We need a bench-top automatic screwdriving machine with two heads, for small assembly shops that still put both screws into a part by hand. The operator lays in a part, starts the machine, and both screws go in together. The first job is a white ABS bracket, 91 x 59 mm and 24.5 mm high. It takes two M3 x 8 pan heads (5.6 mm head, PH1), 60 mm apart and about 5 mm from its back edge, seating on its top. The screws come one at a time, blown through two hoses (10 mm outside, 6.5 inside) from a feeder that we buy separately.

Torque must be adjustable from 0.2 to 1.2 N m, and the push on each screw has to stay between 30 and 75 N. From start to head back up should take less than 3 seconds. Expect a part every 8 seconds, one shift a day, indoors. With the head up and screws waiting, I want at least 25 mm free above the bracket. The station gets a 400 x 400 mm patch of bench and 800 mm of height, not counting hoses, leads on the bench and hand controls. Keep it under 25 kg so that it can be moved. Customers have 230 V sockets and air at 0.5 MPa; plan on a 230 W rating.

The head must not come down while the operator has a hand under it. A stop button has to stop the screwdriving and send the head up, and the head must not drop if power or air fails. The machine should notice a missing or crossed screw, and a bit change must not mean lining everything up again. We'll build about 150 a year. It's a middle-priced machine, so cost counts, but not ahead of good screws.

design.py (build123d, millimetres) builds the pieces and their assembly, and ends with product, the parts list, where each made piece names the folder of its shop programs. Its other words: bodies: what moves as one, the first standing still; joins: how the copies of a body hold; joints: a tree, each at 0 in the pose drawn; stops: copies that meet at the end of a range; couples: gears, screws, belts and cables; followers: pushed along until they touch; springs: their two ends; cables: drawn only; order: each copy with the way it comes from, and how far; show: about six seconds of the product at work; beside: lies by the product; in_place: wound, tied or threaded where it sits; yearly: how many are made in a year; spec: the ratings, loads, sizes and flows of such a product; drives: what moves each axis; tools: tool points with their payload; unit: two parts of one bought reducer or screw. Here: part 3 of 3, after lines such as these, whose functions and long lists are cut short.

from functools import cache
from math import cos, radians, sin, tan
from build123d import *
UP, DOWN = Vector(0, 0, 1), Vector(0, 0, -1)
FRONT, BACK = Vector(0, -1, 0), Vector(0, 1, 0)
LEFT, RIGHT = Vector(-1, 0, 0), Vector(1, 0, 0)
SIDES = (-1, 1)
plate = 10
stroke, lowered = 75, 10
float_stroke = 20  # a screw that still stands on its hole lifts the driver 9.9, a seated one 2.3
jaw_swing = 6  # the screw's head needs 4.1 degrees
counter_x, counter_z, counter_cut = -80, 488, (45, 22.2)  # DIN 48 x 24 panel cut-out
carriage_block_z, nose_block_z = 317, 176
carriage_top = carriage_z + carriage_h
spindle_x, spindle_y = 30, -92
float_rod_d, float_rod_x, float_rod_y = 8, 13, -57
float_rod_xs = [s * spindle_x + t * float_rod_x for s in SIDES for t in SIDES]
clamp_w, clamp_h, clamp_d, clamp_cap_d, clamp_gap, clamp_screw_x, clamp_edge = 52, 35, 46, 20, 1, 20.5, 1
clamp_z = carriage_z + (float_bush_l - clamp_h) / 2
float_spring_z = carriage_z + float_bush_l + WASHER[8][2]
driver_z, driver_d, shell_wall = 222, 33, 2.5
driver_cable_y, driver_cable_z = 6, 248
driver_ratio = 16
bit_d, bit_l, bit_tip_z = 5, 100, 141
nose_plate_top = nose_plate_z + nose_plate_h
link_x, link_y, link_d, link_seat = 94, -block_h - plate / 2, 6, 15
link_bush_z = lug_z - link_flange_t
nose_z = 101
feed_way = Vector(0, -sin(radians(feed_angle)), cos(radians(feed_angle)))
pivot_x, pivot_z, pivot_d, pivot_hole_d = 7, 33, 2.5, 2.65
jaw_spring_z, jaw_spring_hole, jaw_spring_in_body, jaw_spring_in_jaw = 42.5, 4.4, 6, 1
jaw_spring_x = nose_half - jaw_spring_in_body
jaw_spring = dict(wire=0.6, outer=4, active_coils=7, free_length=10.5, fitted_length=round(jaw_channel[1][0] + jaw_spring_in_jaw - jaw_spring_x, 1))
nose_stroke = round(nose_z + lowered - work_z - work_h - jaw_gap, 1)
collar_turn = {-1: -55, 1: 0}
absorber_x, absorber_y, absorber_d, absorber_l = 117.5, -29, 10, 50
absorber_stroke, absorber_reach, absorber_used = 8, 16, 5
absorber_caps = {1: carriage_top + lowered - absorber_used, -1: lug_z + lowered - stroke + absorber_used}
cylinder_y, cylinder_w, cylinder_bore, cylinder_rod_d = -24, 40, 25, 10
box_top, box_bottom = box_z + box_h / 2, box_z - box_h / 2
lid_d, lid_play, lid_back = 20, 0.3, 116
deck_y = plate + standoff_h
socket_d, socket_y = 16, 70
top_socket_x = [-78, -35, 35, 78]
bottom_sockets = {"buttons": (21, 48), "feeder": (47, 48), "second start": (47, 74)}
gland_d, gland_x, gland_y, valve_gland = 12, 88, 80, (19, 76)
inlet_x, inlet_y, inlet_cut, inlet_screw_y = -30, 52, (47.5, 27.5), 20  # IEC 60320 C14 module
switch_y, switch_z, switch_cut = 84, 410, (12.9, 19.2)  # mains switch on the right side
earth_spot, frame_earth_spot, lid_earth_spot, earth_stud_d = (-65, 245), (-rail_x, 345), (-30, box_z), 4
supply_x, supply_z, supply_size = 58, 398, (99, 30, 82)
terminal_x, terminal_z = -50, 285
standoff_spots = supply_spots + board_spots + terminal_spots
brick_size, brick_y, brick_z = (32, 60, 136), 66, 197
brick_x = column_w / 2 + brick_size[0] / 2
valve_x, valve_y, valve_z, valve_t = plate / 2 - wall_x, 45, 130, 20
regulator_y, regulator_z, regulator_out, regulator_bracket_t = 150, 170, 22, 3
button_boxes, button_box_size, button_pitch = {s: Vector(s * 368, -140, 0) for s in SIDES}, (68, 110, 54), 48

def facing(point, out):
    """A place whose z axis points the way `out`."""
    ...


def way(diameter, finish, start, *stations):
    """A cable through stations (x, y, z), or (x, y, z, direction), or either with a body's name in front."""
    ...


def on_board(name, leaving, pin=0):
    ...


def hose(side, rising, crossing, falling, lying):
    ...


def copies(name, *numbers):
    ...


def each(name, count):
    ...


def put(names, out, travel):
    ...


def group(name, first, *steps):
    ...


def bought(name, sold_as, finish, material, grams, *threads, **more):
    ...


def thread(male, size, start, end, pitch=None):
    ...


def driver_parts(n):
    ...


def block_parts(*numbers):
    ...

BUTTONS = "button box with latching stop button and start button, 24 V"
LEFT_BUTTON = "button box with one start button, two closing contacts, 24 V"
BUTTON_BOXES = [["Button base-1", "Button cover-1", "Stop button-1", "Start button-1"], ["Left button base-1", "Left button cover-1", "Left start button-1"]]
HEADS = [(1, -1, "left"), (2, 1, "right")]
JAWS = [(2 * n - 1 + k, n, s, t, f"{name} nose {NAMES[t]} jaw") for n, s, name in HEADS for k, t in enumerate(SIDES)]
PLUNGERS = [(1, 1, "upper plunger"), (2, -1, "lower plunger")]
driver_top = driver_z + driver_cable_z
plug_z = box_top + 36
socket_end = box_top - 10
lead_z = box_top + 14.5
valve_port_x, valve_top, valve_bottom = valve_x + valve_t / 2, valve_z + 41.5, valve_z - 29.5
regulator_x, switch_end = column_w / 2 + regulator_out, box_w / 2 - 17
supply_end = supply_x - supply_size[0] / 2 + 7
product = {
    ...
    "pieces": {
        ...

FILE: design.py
        # Pins of the round sockets and their plugs: bricks 2, feeder 3, drivers 4, buttons 5, second start 6,
        # so that no lead fits a socket that is wired otherwise
        **bought("Panel socket", "keyed round panel socket GX16, 5 A", "chrome", "zinc", 10, thread(True, socket_d, (0, 0, 0), (0, 0, -10), 1),
                 thread(True, socket_d, (0, 0, 2), (0, 0, 8), 1)),
        **bought("Socket nut", "panel nut M16 x 1", "chrome", "brass", 3, thread(False, socket_d, (0, 0, 0), (0, 0, 3), 1)),
        **bought("Straight plug", "keyed round plug GX16, 5 A", "black plastic", "PA6", 14, thread(False, socket_d, (0, 0, 0), (0, 0, -6), 1)),
        **bought("Angled plug", "keyed round plug GX16, angled, 5 A", "black plastic", "PA6", 16, thread(False, socket_d, (0, 0, 0), (0, 0, -6), 1)),
        **bought("Grommet", "grommet for a 22 mm hole", "black rubber", "rubber", 2),
        **bought("Hose tie", "cable tie 4.4", "black plastic", "PA6", 1), **bought("Hose clip", "screw-on cable tie clip 4.4", "black plastic", "PA6", 2),
        **bought("Feeder coupling", "twin push-in coupling of the screw feeder, for 10 mm hose", "aluminium", "aluminium", 45),
        **bought("Button base", BUTTONS, "black plastic", "ABS", 60), **bought("Button cover", BUTTONS, "#f57a14 plastic", "ABS", 55),
        **bought("Stop button", BUTTONS, "red plastic", "PA6", 50), **bought("Start button", BUTTONS, "green plastic", "PA6", 35),
        **bought("Left button base", LEFT_BUTTON, "black plastic", "ABS", 60), **bought("Left button cover", LEFT_BUTTON, "#f57a14 plastic", "ABS", 55),
        **bought("Left start button", LEFT_BUTTON, "green plastic", "PA6", 40),
    },
    "bodies": {
        "frame": ["Base plate-1"],
        "carriage": ["Carriage plate-1", "Drive block-1", "Floating joint-1", "Extension rod-1", "Cylinder rod-1", "Rod lug-1", "Striker lug-1",
                     *block_parts(3, 4), *each("Spacer", 2), *each("Spacer screw", 8), *each("Carriage screw", 8), *each("Drive block screw", 2),
                     *each("Lug screw", 2), *each("Striker screw", 2), *each("Link bushing", 2), *each("Float bar", 2), *each("Bar screw", 6),
                     *each("Float rod", 4), *each("Float rod screw", 8), *each("Float spring", 4), *each("Limit screw", 2), *each("Limit nut", 2),
                     *each("Spacer pin", 2), *each("Bar dowel", 4)],
        "nose": ["Nose plate-1", "Left nose bracket-1", "Right nose bracket-1", "Hose tie-1", *block_parts(1, 2), *each("Nose plate screw", 8),
                 *each("Link rod", 2), *each("Link spring", 2), *each("Link washer", 2), *each("Link head screw", 2), *each("Link lock screw", 2),
                 *each("Nose bracket screw", 4), *each("Nose cap", 2), *each("Nose cap screw", 4), *each("Nose body", 2), *each("Hose end", 2),
                 *each("Jaw pin", 4), *each("Jaw spring", 4), *each("Hose collar", 2), *each("Collar screw", 2), *each("Block pin", 2), *each("Arm pin", 4)],
        **{f"{name} driver": [f"Driver clamp-{n}", f"Clamp cap-{n}", *copies("Float bushing", 2 * n - 1, 2 * n),
                              *copies("Spring washer", 2 * n - 1, 2 * n), *copies("Snap ring", *range(4 * n - 3, 4 * n + 1)),
                              *copies("Clamp screw", 2 * n - 1, 2 * n), *driver_parts(n)] for n, s, name in HEADS},
        **{f"{name} spindle": [f"Driver spindle-{n}", f"Bit-{n}"] for n, s, name in HEADS},
        **{f"{name} rotor": [f"Driver rotor-{n}"] for n, s, name in HEADS},
        **{name: [f"Jaw-{k}"] for k, n, s, t, name in JAWS},
        **{name: [f"Absorber plunger-{n}"] for n, s, name in PLUNGERS},
    },
    "joins": [
        ["Link bushing-1", "Rod lug-1", "press"], ["Link bushing-2", "Striker lug-1", "press"],
        *[[f"Snap ring-{2 * n - k}", f"Float bushing-{n}", "snap"] for n in (1, 2, 3, 4) for k in (0, 1)],
        *[[pin, seat_in, "press"] for pins, seat_in in (
            (each("Rail pin", 4), "Column face-1"), (each("Spacer pin", 2), "Spacer-1"), (each("Bar dowel", 4), "Carriage plate-1"),
            (each("Block pin", 2) + each("Arm pin", 4), "Nose plate-1")) for pin in pins],
        *[[f"Bit-{n}", f"Driver spindle-{n}", "snap"] for n in (1, 2)],  # the quick chuck's balls lock until its sleeve is pulled
        *[[f"Hose end-{n}", f"{other}-{n}", "clamp"] for n in (1, 2) for other in ("Hose collar", "Nose body")],
        *[[f"Jaw pin-{k}", f"Nose body-{n}", "press"] for k, n, s, t, name in JAWS],
        *[[name, "Control box-1", "press"] for name in each("Standoff", len(standoff_spots)) + each("Clinch nut", 6) + ["Earth stud-1"]],
        ["Earth stud-2", "Box lid-1", "press"],
        *[[f"Power brick-{n}", f"Side wall-{n}", "glue"] for n in (1, 2)],  # acrylic foam tape, drawn without thickness
        *[[f"Reed switch-{n}", "Cylinder body-1", "clamp"] for n in (1, 2)],
        ["Counter clip-1", "Counter-1", "clamp"], ["Mains switch-1", "Control box-1", "snap"], ["Workpiece-1", "Nest-1", "rests"],
        ["Mains connector-1", "Mains inlet-1", "press"],  # plugged in, and held by its sprung contacts
    ],
    "joints": [
        {"name": "stroke", "type": "slide", "on": "frame", "moves": "carriage", "at": [0, cylinder_y, carriage_block_z], "axis": DOWN,
         "range": [-lowered, stroke - lowered]},
        {"name": "nose", "type": "slide", "on": "frame", "moves": "nose", "at": [0, link_y, nose_block_z], "axis": DOWN,
         "range": [-lowered, nose_stroke - lowered]},
        *[{"name": f"{name} float", "type": "slide", "on": "carriage", "moves": f"{name} driver", "at": [s * spindle_x, float_rod_y, clamp_z + clamp_h / 2],
           "axis": UP, "range": [0, float_stroke]} for n, s, name in HEADS],
        *[{"name": f"{name} {what}", "type": "hinge", "on": f"{name} driver", "moves": f"{name} {what}", "at": [s * spindle_x, spindle_y, driver_z + z],
           "axis": DOWN} for n, s, name in HEADS for what, z in (("spindle", 75), ("rotor", 130))],
        *[{"name": name, "type": "hinge", "on": "nose", "moves": name, "at": [s * spindle_x + t * pivot_x, spindle_y, nose_z + pivot_z],
           "axis": FRONT * t, "range": [0, jaw_swing]} for k, n, s, t, name in JAWS],
        *[{"name": name, "type": "slide", "on": "frame", "moves": name, "at": [absorber_x, absorber_y, absorber_caps[s] + s * absorber_reach],
           "axis": UP * s, "range": [0, absorber_stroke]} for n, s, name in PLUNGERS],
    ],
    "stops": [
        {"joint": "nose", "at": nose_stroke - lowered, "between": ["Nose plate-1", "Stop bolt-1"]},
        *[{"joint": name, "at": 0, "between": [f"Jaw-{k}", f"Nose body-{n}"]} for k, n, s, t, name in JAWS],
        *[{"joint": f"{name} float", "at": 0, "between": [f"Float bushing-{2 * n}", "Float bar-1"]} for n, s, name in HEADS],
        *[{"joint": f"{name} float", "at": float_stroke, "between": [f"Driver clamp-{n}", f"Limit screw-{n}"]} for n, s, name in HEADS],
    ],
    "couples": [{"follows": f"{name} rotor", "drive": f"{name} spindle", "ratio": driver_ratio,
                 "between": [f"Driver rotor-{n}", f"Driver spindle-{n}"], "unit": True} for n, s, name in HEADS],
    "followers": [
        {"joint": "nose", "between": ["Link washer-1", "Rod lug-1"], "toward": 1},
        *[{"joint": f"{name} float", "between": [f"Bit-{n}", f"Work screw-{n}"], "toward": -1} for n, s, name in HEADS],
        *[{"joint": name, "between": [f"Jaw-{k}", f"Bit-{n}"], "toward": -1} for k, n, s, t, name in JAWS],
        *[{"joint": name, "between": [f"Absorber plunger-{n}", "Striker lug-1"], "toward": -1} for n, s, name in PLUNGERS],
    ],
    "springs": [
        *[{"copy": f"Link spring-{n}", "from": ["nose", [s * link_x, link_y, nose_plate_top]], "to": ["carriage", [s * link_x, link_y, link_bush_z]]}
          for n, s, name in HEADS],
        *[{"copy": f"Float spring-{k + 1}", "from": [f"{HEADS[k // 2][2]} driver", [x, float_rod_y, float_spring_z]],
           "to": ["carriage", [x, float_rod_y, carriage_top]]} for k, x in enumerate(float_rod_xs)],
        *[{"copy": f"Jaw spring-{k}", "from": ["nose", [s * spindle_x + t * jaw_spring_x, spindle_y, nose_z + jaw_spring_z]],
           "to": [name, [s * spindle_x + t * (jaw_spring_x + jaw_spring["fitted_length"]), spindle_y, nose_z + jaw_spring_z]]} for k, n, s, t, name in JAWS],
    ],
    "drives": [
        # At 0.5 MPa the cylinder pulls with 206 N and pushes with 245 N. Without air the pilot check shuts the rod side and holds the head.
        {"joint": "stroke", "by": ["Cylinder body-1", "Cylinder rod-1"], "rated": 206, "peak": 245, "speed": 300, "brake": False},
        *[{"joint": f"{name} spindle", "by": [f"Driver stator-{n}", f"Driver rotor-{n}"], "rated": 0.4, "peak": 1.2, "speed": 6000, "brake": False}
          for n, s, name in HEADS],
    ],
    "tools": [{"on": f"Bit-{n}", "at": [s * spindle_x, spindle_y, bit_tip_z], "payload_kg": 0.001} for n, s, name in HEADS],
    # Rails
    #   230 V, 1 A: plug, cord, inlet with 3.15 A fuse, two-pole switch, terminal block; from there the 24 V supply and both power bricks.
    #     The earth core goes to the box's own stud and on to the terminal block, and from there to the 24 V supply, the frame and,
    #     with a loop of slack, the lid.
    #   24 V, 1.5 A: supply to board socket "supply". Through the stop button's closed contact ("buttons") it feeds the two relay coils
    #     and the feed requests, and through both start buttons in series ("buttons", "second start") the valve. So the stop button cuts
    #     both spindles, and the head rises as soon as it is pressed or either hand lets go.
    #   5 V, 0.1 A: regulator on the board, for the microcontroller.
    #   32 V, 3 A and 5 A peak, twice; a driver draws 4.6 A at 1.2 N m: brick, sleeved lead, angled plug, "left brick" or "right brick",
    #     one contact of each relay in series, "left driver" or "right driver", straight plug, sleeved cable, driver. The relays stay shut
    #     from cycle to cycle; at each reset the controller tries them one at a time and reads the rail back, which finds a welded contact.
    #     The same cable carries the driver's start input and its clutch signal; each driver brakes its motor itself.
    #   Air, 0.5 MPa: coupling, shut-off, filter regulator and soft start, valve, pilot check, two speed controllers, cylinder.
    #     At rest the valve feeds the rod side.
    # Inputs: reed switches "top" and "bottom", the two start buttons (pressed within 0.5 s), stop, two clutches, two rails.
    # Outputs: "valve", two starts, two relays, "counter", two feed requests at "feeder".
    # A screw counts as good if its clutch trips after the 16 turns that it needs: sooner is a crossed thread, never is a missing screw.
    "cables": [
        hose(-1, [(-26, -145, 221), (-27, -158, 280), (-36, -162, 335)], [(-72, -126, 434), (-86, -84, 472), (-99, -48, 501)],
             [(-184, 10, 484), (-255, 25, 350), (-275, 50, 160), (-236, 22, 32), (-206, -35, 6), (-181, -125, 5.2), (-159, -200, 5.2), (-151, -252, 5.5)],
             [(-186, -300, 5.2), (-222, -285, 5.2), (-265, -256, 5.2), (-325, -238, 6.5)]),

        hose(1, [(34, -145, 222), (30, -159, 272), (7, -168, 320), (-23, -167, 359)], [(-60, -126, 438), (-73, -84, 479), (-90, -48, 511)],
             [(-190, 12, 493), (-266, 28, 356), (-278, 64, 158), (-228, 36, 30), (-196, -28, 6), (-170, -120, 5.2), (-147, -197, 5.2), (-139, -255, 5.5)],
             [(-180, -311, 5.2), (-222, -312, 5.2), (-274, -296, 5.2), (-328, -262, 6.5)]),
        *[way(13, "black rubber", (f"{name} driver", s * spindle_x, spindle_y + driver_cable_y, driver_top, UP),
              (f"{name} driver", s * spindle_x - 3, spindle_y + driver_cable_y, driver_top + 70, UP), (s * 42, -8, 690, BACK),
              (s * 35, socket_y, 580, DOWN), (s * 35, socket_y, plug_z, DOWN)) for n, s, name in HEADS],
        # Each brick's lead is 6 thick, in a loose sleeve that is drawn as the cable
        *[way(12, "black rubber", (s * brick_x, brick_y, 369, UP), (s * 140, brick_y, 400), (s * 135.5, brick_y + 1, 436),
              (s * 102, socket_y, lead_z, LEFT * s)) for s in SIDES],
        *[way(6, "black rubber", (s * brick_x, brick_y, brick_z - 28, DOWN), (s * 145, 72, 137), (s * 136, 92, 118), (s * 122, 124, 108), (s * 106, 148, 134), (s * 92, 112, 161),
              (s * gland_x, gland_y, box_bottom - 22, UP), (s * gland_x, gland_y, box_bottom + 12, UP), *inside,
              (terminal_x + s * 10, deck_y + 18, terminal_z - 4, FRONT))
          for s, inside in ((-1, [(-74, 68, 274)]), (1, [(50, 88, 272, LEFT), (-5, 80, 281)]))],
        way(7, "black rubber", (inlet_x + 10, inlet_y, box_bottom - 45, DOWN), (-60, 105, 118), (-118, 128, 80), (-150, 156, 22), (-200, 150, 4), (-262, 89, 10, FRONT)),
        # Live and neutral go to the switch and back as two sheathed pairs
        way(5, "black rubber", (inlet_x + 11, inlet_y + 3.5, box_bottom + 32, UP), (-12, 66, 296), (20, 92, 360), (58, 90, 400), (switch_end, switch_y, switch_z - 3, RIGHT)),
        way(5, "black rubber", (switch_end, switch_y, switch_z + 3, LEFT), (48, 96, 408), (0, 96, 366), (-30, 90, 332), (-46, 66, 304), (terminal_x + 4, deck_y + 18, terminal_z + 5, FRONT)),
        way(2.4, "#9acd32 plastic", (inlet_x + 11, inlet_y - 7, box_bottom + 32, UP), (-22, 32, 262, FRONT), (-30, 18, 252), (earth_spot[0] + 17, plate + 3.2, earth_spot[1], LEFT)),
        way(2.4, "#9acd32 plastic", (earth_spot[0] + 17, plate + 3.2, earth_spot[1], RIGHT), (-36, 25, 248, (0, 1, 0.3)), (-49, 35, 255, LEFT), (terminal_x - 12, deck_y + 9, terminal_z - 11, UP)),
        way(2.4, "#9acd32 plastic", (frame_earth_spot[0], plate + 3.2, frame_earth_spot[1] - 17, DOWN), (terminal_x - 12, deck_y + 9, terminal_z + 11, DOWN)),
        way(2.4, "#9acd32 plastic", (lid_earth_spot[0] + 17, lid_back - 3.2, lid_earth_spot[1], RIGHT), (25, 106, 305, DOWN), (-20, 104, 255, LEFT),
            (-60, 100, 290, UP), (-42, 98, 322, RIGHT), (-30, 80, 318, FRONT), (terminal_x - 12, deck_y + 18, terminal_z + 5, FRONT)),
        way(5, "black rubber", (terminal_x + 10, deck_y + 9, terminal_z + 11, UP), (-22, 60, 350), (-5, 68, 410), (supply_end, deck_y + 14, supply_z + 15, FRONT)),
        *[way(2.2, colour, (supply_end, deck_y + 14, supply_z + z, BACK), (50 + s, 66, 370 - s), on_board("supply", False, s * 1.25))
          for colour, z, s in (("red plastic", -24, 1), ("black plastic", -15, -1))],
        way(4, "black rubber", on_board("valve", True), (*valve_gland, box_bottom + 10, DOWN), (*valve_gland, box_bottom - 24, DOWN), (-12, 94, 156), (-55, 94, 152),
            (valve_x + 22, valve_y + 43, valve_z, LEFT)),
        way(3.4, "grey plastic", on_board("counter", True), (-12, 56, 392), (-41, 37, box_top - 10, UP), (-41, 37, box_top + 12, UP), (-58, 70, 490), (counter_x, 48, counter_z, FRONT)),
        *[way(3.4, "grey plastic", on_board(socket, True), (x + 45, y, 386), (x, 37, box_top - 10, UP), (x, 37, box_top + 16, UP), (-16, 22, z - 40), (0, cylinder_y + cylinder_w / 2 + 2, z, FRONT))
          for socket, x, y, z in (("top", -45, 63, 612), ("bottom", -49, 80, 540))],
        *[way(4, "black rubber", (x, socket_y, socket_end, DOWN), (x, socket_y + 6, 385, DOWN), on_board(socket, False))
          for x, socket in zip(top_socket_x, ("left brick", "left driver", "right driver", "right brick"))],
        *[way(4, "grey plastic", (x, y, box_bottom + 10, UP), on_board(socket, False)) for socket, (x, y) in bottom_sockets.items()],
        way(4, "white plastic", (*bottom_sockets["buttons"], box_bottom - 36, DOWN), (28, 70, 128), (50, 122, 102), (120, 215, 12), (230, 262, 2), (314, 260, 2), (347, 218, 2),
            (305, 174, 6), (265, 180, 2), (292, 224, 2), (330, 222, 6), (339, 178, 2), (333, 102, 2), (360, 58, 2), (390, 18, 2), (*(button_boxes[1] + (0, 71, 12)), FRONT)),
        way(4, "black rubber", (*bottom_sockets["second start"], box_bottom - 36, DOWN), (24, 108, 138), (-54, 114, 114), (-113, 136, 78), (-148, 165, 20), (-204, 159, 2),
            (-292, 122, 2), (-358, 20, 2), (*(button_boxes[-1] + (0, 71, 12)), FRONT)),
        way(5, "grey plastic", (*bottom_sockets["feeder"], box_bottom - 36, DOWN), (42, 78, 108), (-12, 172, 36), (-35, 250, 4), (-40, 302, 10, BACK)),
        way(8, "blue plastic", (-130, 345, 7, FRONT), (-124, 260, 4.5), (-102, 190, 4.2), (-45, 152, 4.2), (60, 150, 4.2), (128, 176, 18), (regulator_x, regulator_y + 53, 90, UP),
            (regulator_x, regulator_y + 53, regulator_z - 22, UP)),
        way(8, "blue plastic", (regulator_x - 18, regulator_y - 31, regulator_z, LEFT), (80, 126, 186), (10, 128, 194), (-44, 100, 188), (-52, 50, 125, DOWN),
            (-52, valve_y, valve_bottom, DOWN), (-78.5, valve_y, 74, LEFT), (valve_port_x, valve_y, valve_bottom, UP)),
        way(6, "blue plastic", (valve_port_x, valve_y + 7, valve_top, UP), (valve_port_x, 82, 200, BACK), (-103, 106, 201, BACK), (-97, 134, 232, UP), (-84, 126, 445, UP),
            (-70, 92, 494), (-58, 28, 535), (-54, -15, 582), (-32, -52, 588), (0, -56, 553, DOWN), (0, -56, 547, DOWN)),
        way(6, "blue plastic", (valve_port_x, valve_y - 7, valve_top, UP), (valve_port_x, 76, 209, BACK), (valve_port_x, 102, 209, BACK), (-100, 126, 236, UP), (-91, 125, 448, UP),
            (-77, 94, 499), (-64, 36, 544), (-62, -10, 615), (-20, -56, 619, RIGHT)),
    ],
    "order": [
        {"put": ["Base plate-1"]},
        group("column", "Column face-1", put(each("Rail pin", 4), FRONT, 15),
              group("left wall", "Side wall-1", put("Valve-1", RIGHT, 20), put(each("Valve screw", 2), RIGHT, 35)),
              group("right wall", "Side wall-2", put("Filter regulator-1", RIGHT, 20), put(each("Regulator screw", 2), RIGHT, 20)),
              put("@left wall", BACK, 30), put("@right wall", BACK, 30), put(each("Wall screw", 6), FRONT, 30)),
        put("@column", UP, 30), put(each("Column screw", 7), DOWN, 30), put(each("Foot", 4), DOWN, 20), put(each("Foot screw", 4), DOWN, 35),
        put(each("Rail stop", 2), FRONT, 20), put(each("Rail stop screw", 2), FRONT, 35), put(each("Rail", 2), FRONT, 30), put(each("Rail screw", 12), FRONT, 30),
        put(block_parts(1), UP, 320), put(block_parts(2), UP, 320), put(block_parts(3), UP, 180), put(block_parts(4), UP, 180),
        group("nose stop", "Nose stop-1", put("Stop bolt-1", DOWN, 60), put("Stop nut-1", UP, 40)),
        put("@nose stop", FRONT, 30), put(each("Nose stop screw", 2), FRONT, 50),
        group("left spacer", "Spacer-1", put(each("Spacer pin", 2), FRONT, 25)),
        put("@left spacer", FRONT, 20), put("Spacer-2", FRONT, 20), put(each("Spacer screw", 8), FRONT, 25),
        group("carriage", "Carriage plate-1", put(copies("Bar dowel", 1, 2), DOWN, 15), put(copies("Bar dowel", 3, 4), UP, 15),
              put("Drive block-1", BACK, 20), put(each("Drive block screw", 2), FRONT, 30),
              put("Rod lug-1", LEFT, 20), put(each("Lug screw", 2), LEFT, 35), put("Striker lug-1", RIGHT, 20), put(each("Striker screw", 2), RIGHT, 55),
              put(each("Link bushing", 2), DOWN, 25), put("Floating joint-1", UP, 20), put("Extension rod-1", UP, 20)),
        put("@carriage", FRONT, 60), put(each("Carriage screw", 8), FRONT, 25),
        put("Float bar-1", DOWN, 20), put(copies("Bar screw", 1, 2, 3), DOWN, 25), put(each("Float rod", 4), UP, 20), put(each("Float rod screw", 4), DOWN, 25),
        *[step for n in (1, 2) for step in (
            group(f"clamp {n}", f"Driver clamp-{n}", put(copies("Float bushing", 2 * n - 1, 2 * n), UP, 50),
                  put(copies("Snap ring", 4 * n - 3, 4 * n - 1), DOWN, 10), put(copies("Snap ring", 4 * n - 2, 4 * n), UP, 10)),
            put(f"@clamp {n}", UP, 95))],
        put(each("Spring washer", 4), UP, 50), put(each("Float spring", 4), UP, 50), put("Float bar-2", UP, 20),
        put(copies("Bar screw", 4, 5, 6), UP, 25), put(copies("Float rod screw", 5, 6, 7, 8), UP, 25),
        put(each("Limit nut", 2), UP, 10), put(each("Limit screw", 2), UP, 55),
        group("nose plate", "Nose plate-1", put(each("Block pin", 2), BACK, 15), put(each("Arm pin", 4), FRONT, 15)),
        put("@nose plate", FRONT, 20), put(each("Nose plate screw", 8), FRONT, 25),
        put(each("Link spring", 2), FRONT, 30), put(each("Link rod", 2), UP, 180), put("Link lock screw-1", LEFT, 15), put("Link lock screw-2", RIGHT, 15),
        put(each("Link washer", 2), UP, 10), put(each("Link head screw", 2), UP, 20),
        group("cylinder", ["Cylinder body-1", "Cylinder rod-1"], put("Cylinder bracket-1", DOWN, 40), put(each("Cylinder screw", 4), DOWN, 35),
              put(each("Speed controller", 2), FRONT, 15), put(each("Reed switch", 2), BACK, 15)),
        put("@cylinder", UP, 40), put(each("Cylinder bracket screw", 3), UP, 25),
        put(each("Absorber bracket", 2), FRONT, 45), put(each("Absorber screw", 4), FRONT, 35),
        put(["Absorber body-1", "Absorber plunger-1"], UP, 80), put("Absorber nut-1", UP, 25),
        put(["Absorber body-2", "Absorber plunger-2"], DOWN, 55), put("Absorber nut-2", DOWN, 45),
        put(["Left nose bracket-1", "Right nose bracket-1"], FRONT, 20), put(each("Nose bracket screw", 4), FRONT, 25),
        *[put([*driver_parts(n), f"Driver rotor-{n}", f"Driver spindle-{n}"], FRONT, 50) for n in (1, 2)],
        put(each("Clamp cap", 2), FRONT, 30), put(each("Clamp screw", 4), FRONT, 35), put(each("Bit", 2), DOWN, 40),
        *[step for n in (1, 2) for step in (
            group(f"nose {n}", f"Nose body-{n}", put(f"Jaw spring-{2 * n - 1}", LEFT, 10), put(f"Jaw spring-{2 * n}", RIGHT, 10),
                  put(f"Jaw-{2 * n - 1}", LEFT, 20), put(f"Jaw-{2 * n}", RIGHT, 20), put(copies("Jaw pin", 2 * n - 1, 2 * n), BACK, 20)),
            put(f"@nose {n}", DOWN, 40))],
        {"put": each("Nose cap", 2), "path": [[0, -5, 0], [0, 0, 20]]}, put(each("Nose cap screw", 4), FRONT, 20),
        put(each("Hose end", 2), feed_way, 15), put(each("Hose collar", 2), feed_way, 20),
        *[put(f"Collar screw-{n}", (Plane(facing((0, 0, 0), feed_way) * Rot(0, 0, collar_turn[s]))).x_dir, 12) for n, s, name in HEADS],
        put("Nest base-1", FRONT, 60), put(copies("Nest washer", 1, 2), UP, 10), put(each("Nest base screw", 2), UP, 25),
        put("Nest slide-1", FRONT, 60), put(copies("Nest washer", 3, 4), UP, 10), put(each("Nest slide screw", 2), UP, 25),
        put("Nest-1", FRONT, 70), put(each("Nest screw", 2), UP, 25),
        put(each("Screen foot", 2), UP, 30), put(each("Screen foot screw", 2), UP, 35),
        put("Screen strip-1", LEFT, 30), put("Side screen-1", LEFT, 30), put("Screen strip-2", RIGHT, 30), put("Side screen-2", RIGHT, 30),
        put(each("Screen washer", 4), LEFT, 10), put(copies("Screen washer", 5, 6, 7, 8), RIGHT, 10),
        put(each("Screen screw", 4), LEFT, 30), put(copies("Screen screw", 5, 6, 7, 8), RIGHT, 30),
        put(["Counter-1", "Counter display-1"], FRONT, 60), put("Counter clip-1", BACK, 50),
        group("box", "Control box-1", put(each("Standoff", len(standoff_spots)), FRONT, 15), put("Earth stud-1", FRONT, 15),
              put("Earth lug-1", BACK, 110), put("Earth washer-1", BACK, 110), put("Earth nut-1", BACK, 110),
              put(copies("Clinch nut", 1, 2, 5, 6), UP, 10), put(copies("Clinch nut", 3, 4), DOWN, 10),
              put("Grommet-1", UP, 10),
              put(each("Panel socket", 4), UP, 15), put(copies("Panel socket", 5, 6, 7), DOWN, 15),
              put(each("Socket nut", 4), DOWN, 15), put(copies("Socket nut", 5, 6, 7), UP, 15),
              put(each("Gland", 3), DOWN, 15), put(each("Gland nut", 3), UP, 15), put("Mains inlet-1", DOWN, 40), put(each("Inlet screw", 2), DOWN, 15)),
        put("@box", BACK, 120), put(each("Box screw", 4), BACK, 15),
        put("Earth lug-3", BACK, 110), put("Earth washer-3", BACK, 110), put("Earth screw-1", BACK, 15),
        put(["Power supply-1", "Control board-1", "Terminal block-1"], BACK, 110),
        put(each("Supply screw", 4) + each("Board screw", 4) + each("Terminal screw", 2), BACK, 35), put("Mains switch-1", RIGHT, 25),
        group("lid", "Box lid-1", put("Earth stud-2", BACK, 15), put("Earth lug-2", FRONT, 30), put("Earth washer-2", FRONT, 30), put("Earth nut-2", FRONT, 30)),
        put("@lid", BACK, 40), put(copies("Lid screw", 1, 2), DOWN, 12), put(copies("Lid screw", 3, 4), UP, 12),
        put("Power brick-1", LEFT, 20), put("Power brick-2", RIGHT, 20),
        put(each("Straight plug", 4) + each("Angled plug", 2), UP, 15), put(copies("Straight plug", 5, 6, 7) + ["Mains connector-1"], DOWN, 25),
        put("Hose clip-1", UP, 15), put("Hose clip screw-1", UP, 15),
        {"put": each("Hose tie", 2), "in_place": "tied"},
        put(["Feeder coupling-1", "Air coupling-1", "Mains plug-1", "Straight plug-8"], UP, 30),
        *[put(box, UP, 30) for box in BUTTON_BOXES],
        group("work", "Workpiece-1", put(each("Work screw", 2), UP, 15)), put("@work", FRONT, 70),
    ],
    "show": [
        {"move": {"stroke": -lowered}, "seconds": 0.6},
        {"move": {"stroke": nose_stroke - lowered}, "seconds": 0.8},
        {"move": {"stroke": stroke - lowered - 12, "left spindle": 360, "right spindle": 360}, "seconds": 1},
        {"move": {"stroke": stroke - lowered, "left spindle": 1800, "right spindle": 1800}, "seconds": 1.6, "steady": True},
        {"move": {"stroke": -lowered}, "seconds": 1.4},
        {"move": {"stroke": 0}, "seconds": 0.6},
    ],
    "beside": [name for box in BUTTON_BOXES for name in box],
    "spec": {
        "grams": 20000,
        "volts": 230, "watts": 230,
        "work": [{"drive": "stroke", "by": "fluid", "out": "stroke", "travel": stroke, "newtons": 132, "rated": 245}],
        "loads": [*[{"on": f"Bit-{n}", "newtons": 66, "way": UP} for n in (1, 2)], {"on": "Nest-1", "newtons": 132, "way": DOWN},
                  *[{"joint": f"{name} spindle", "newton_metres": 1.2} for n, s, name in HEADS]],
    },
}
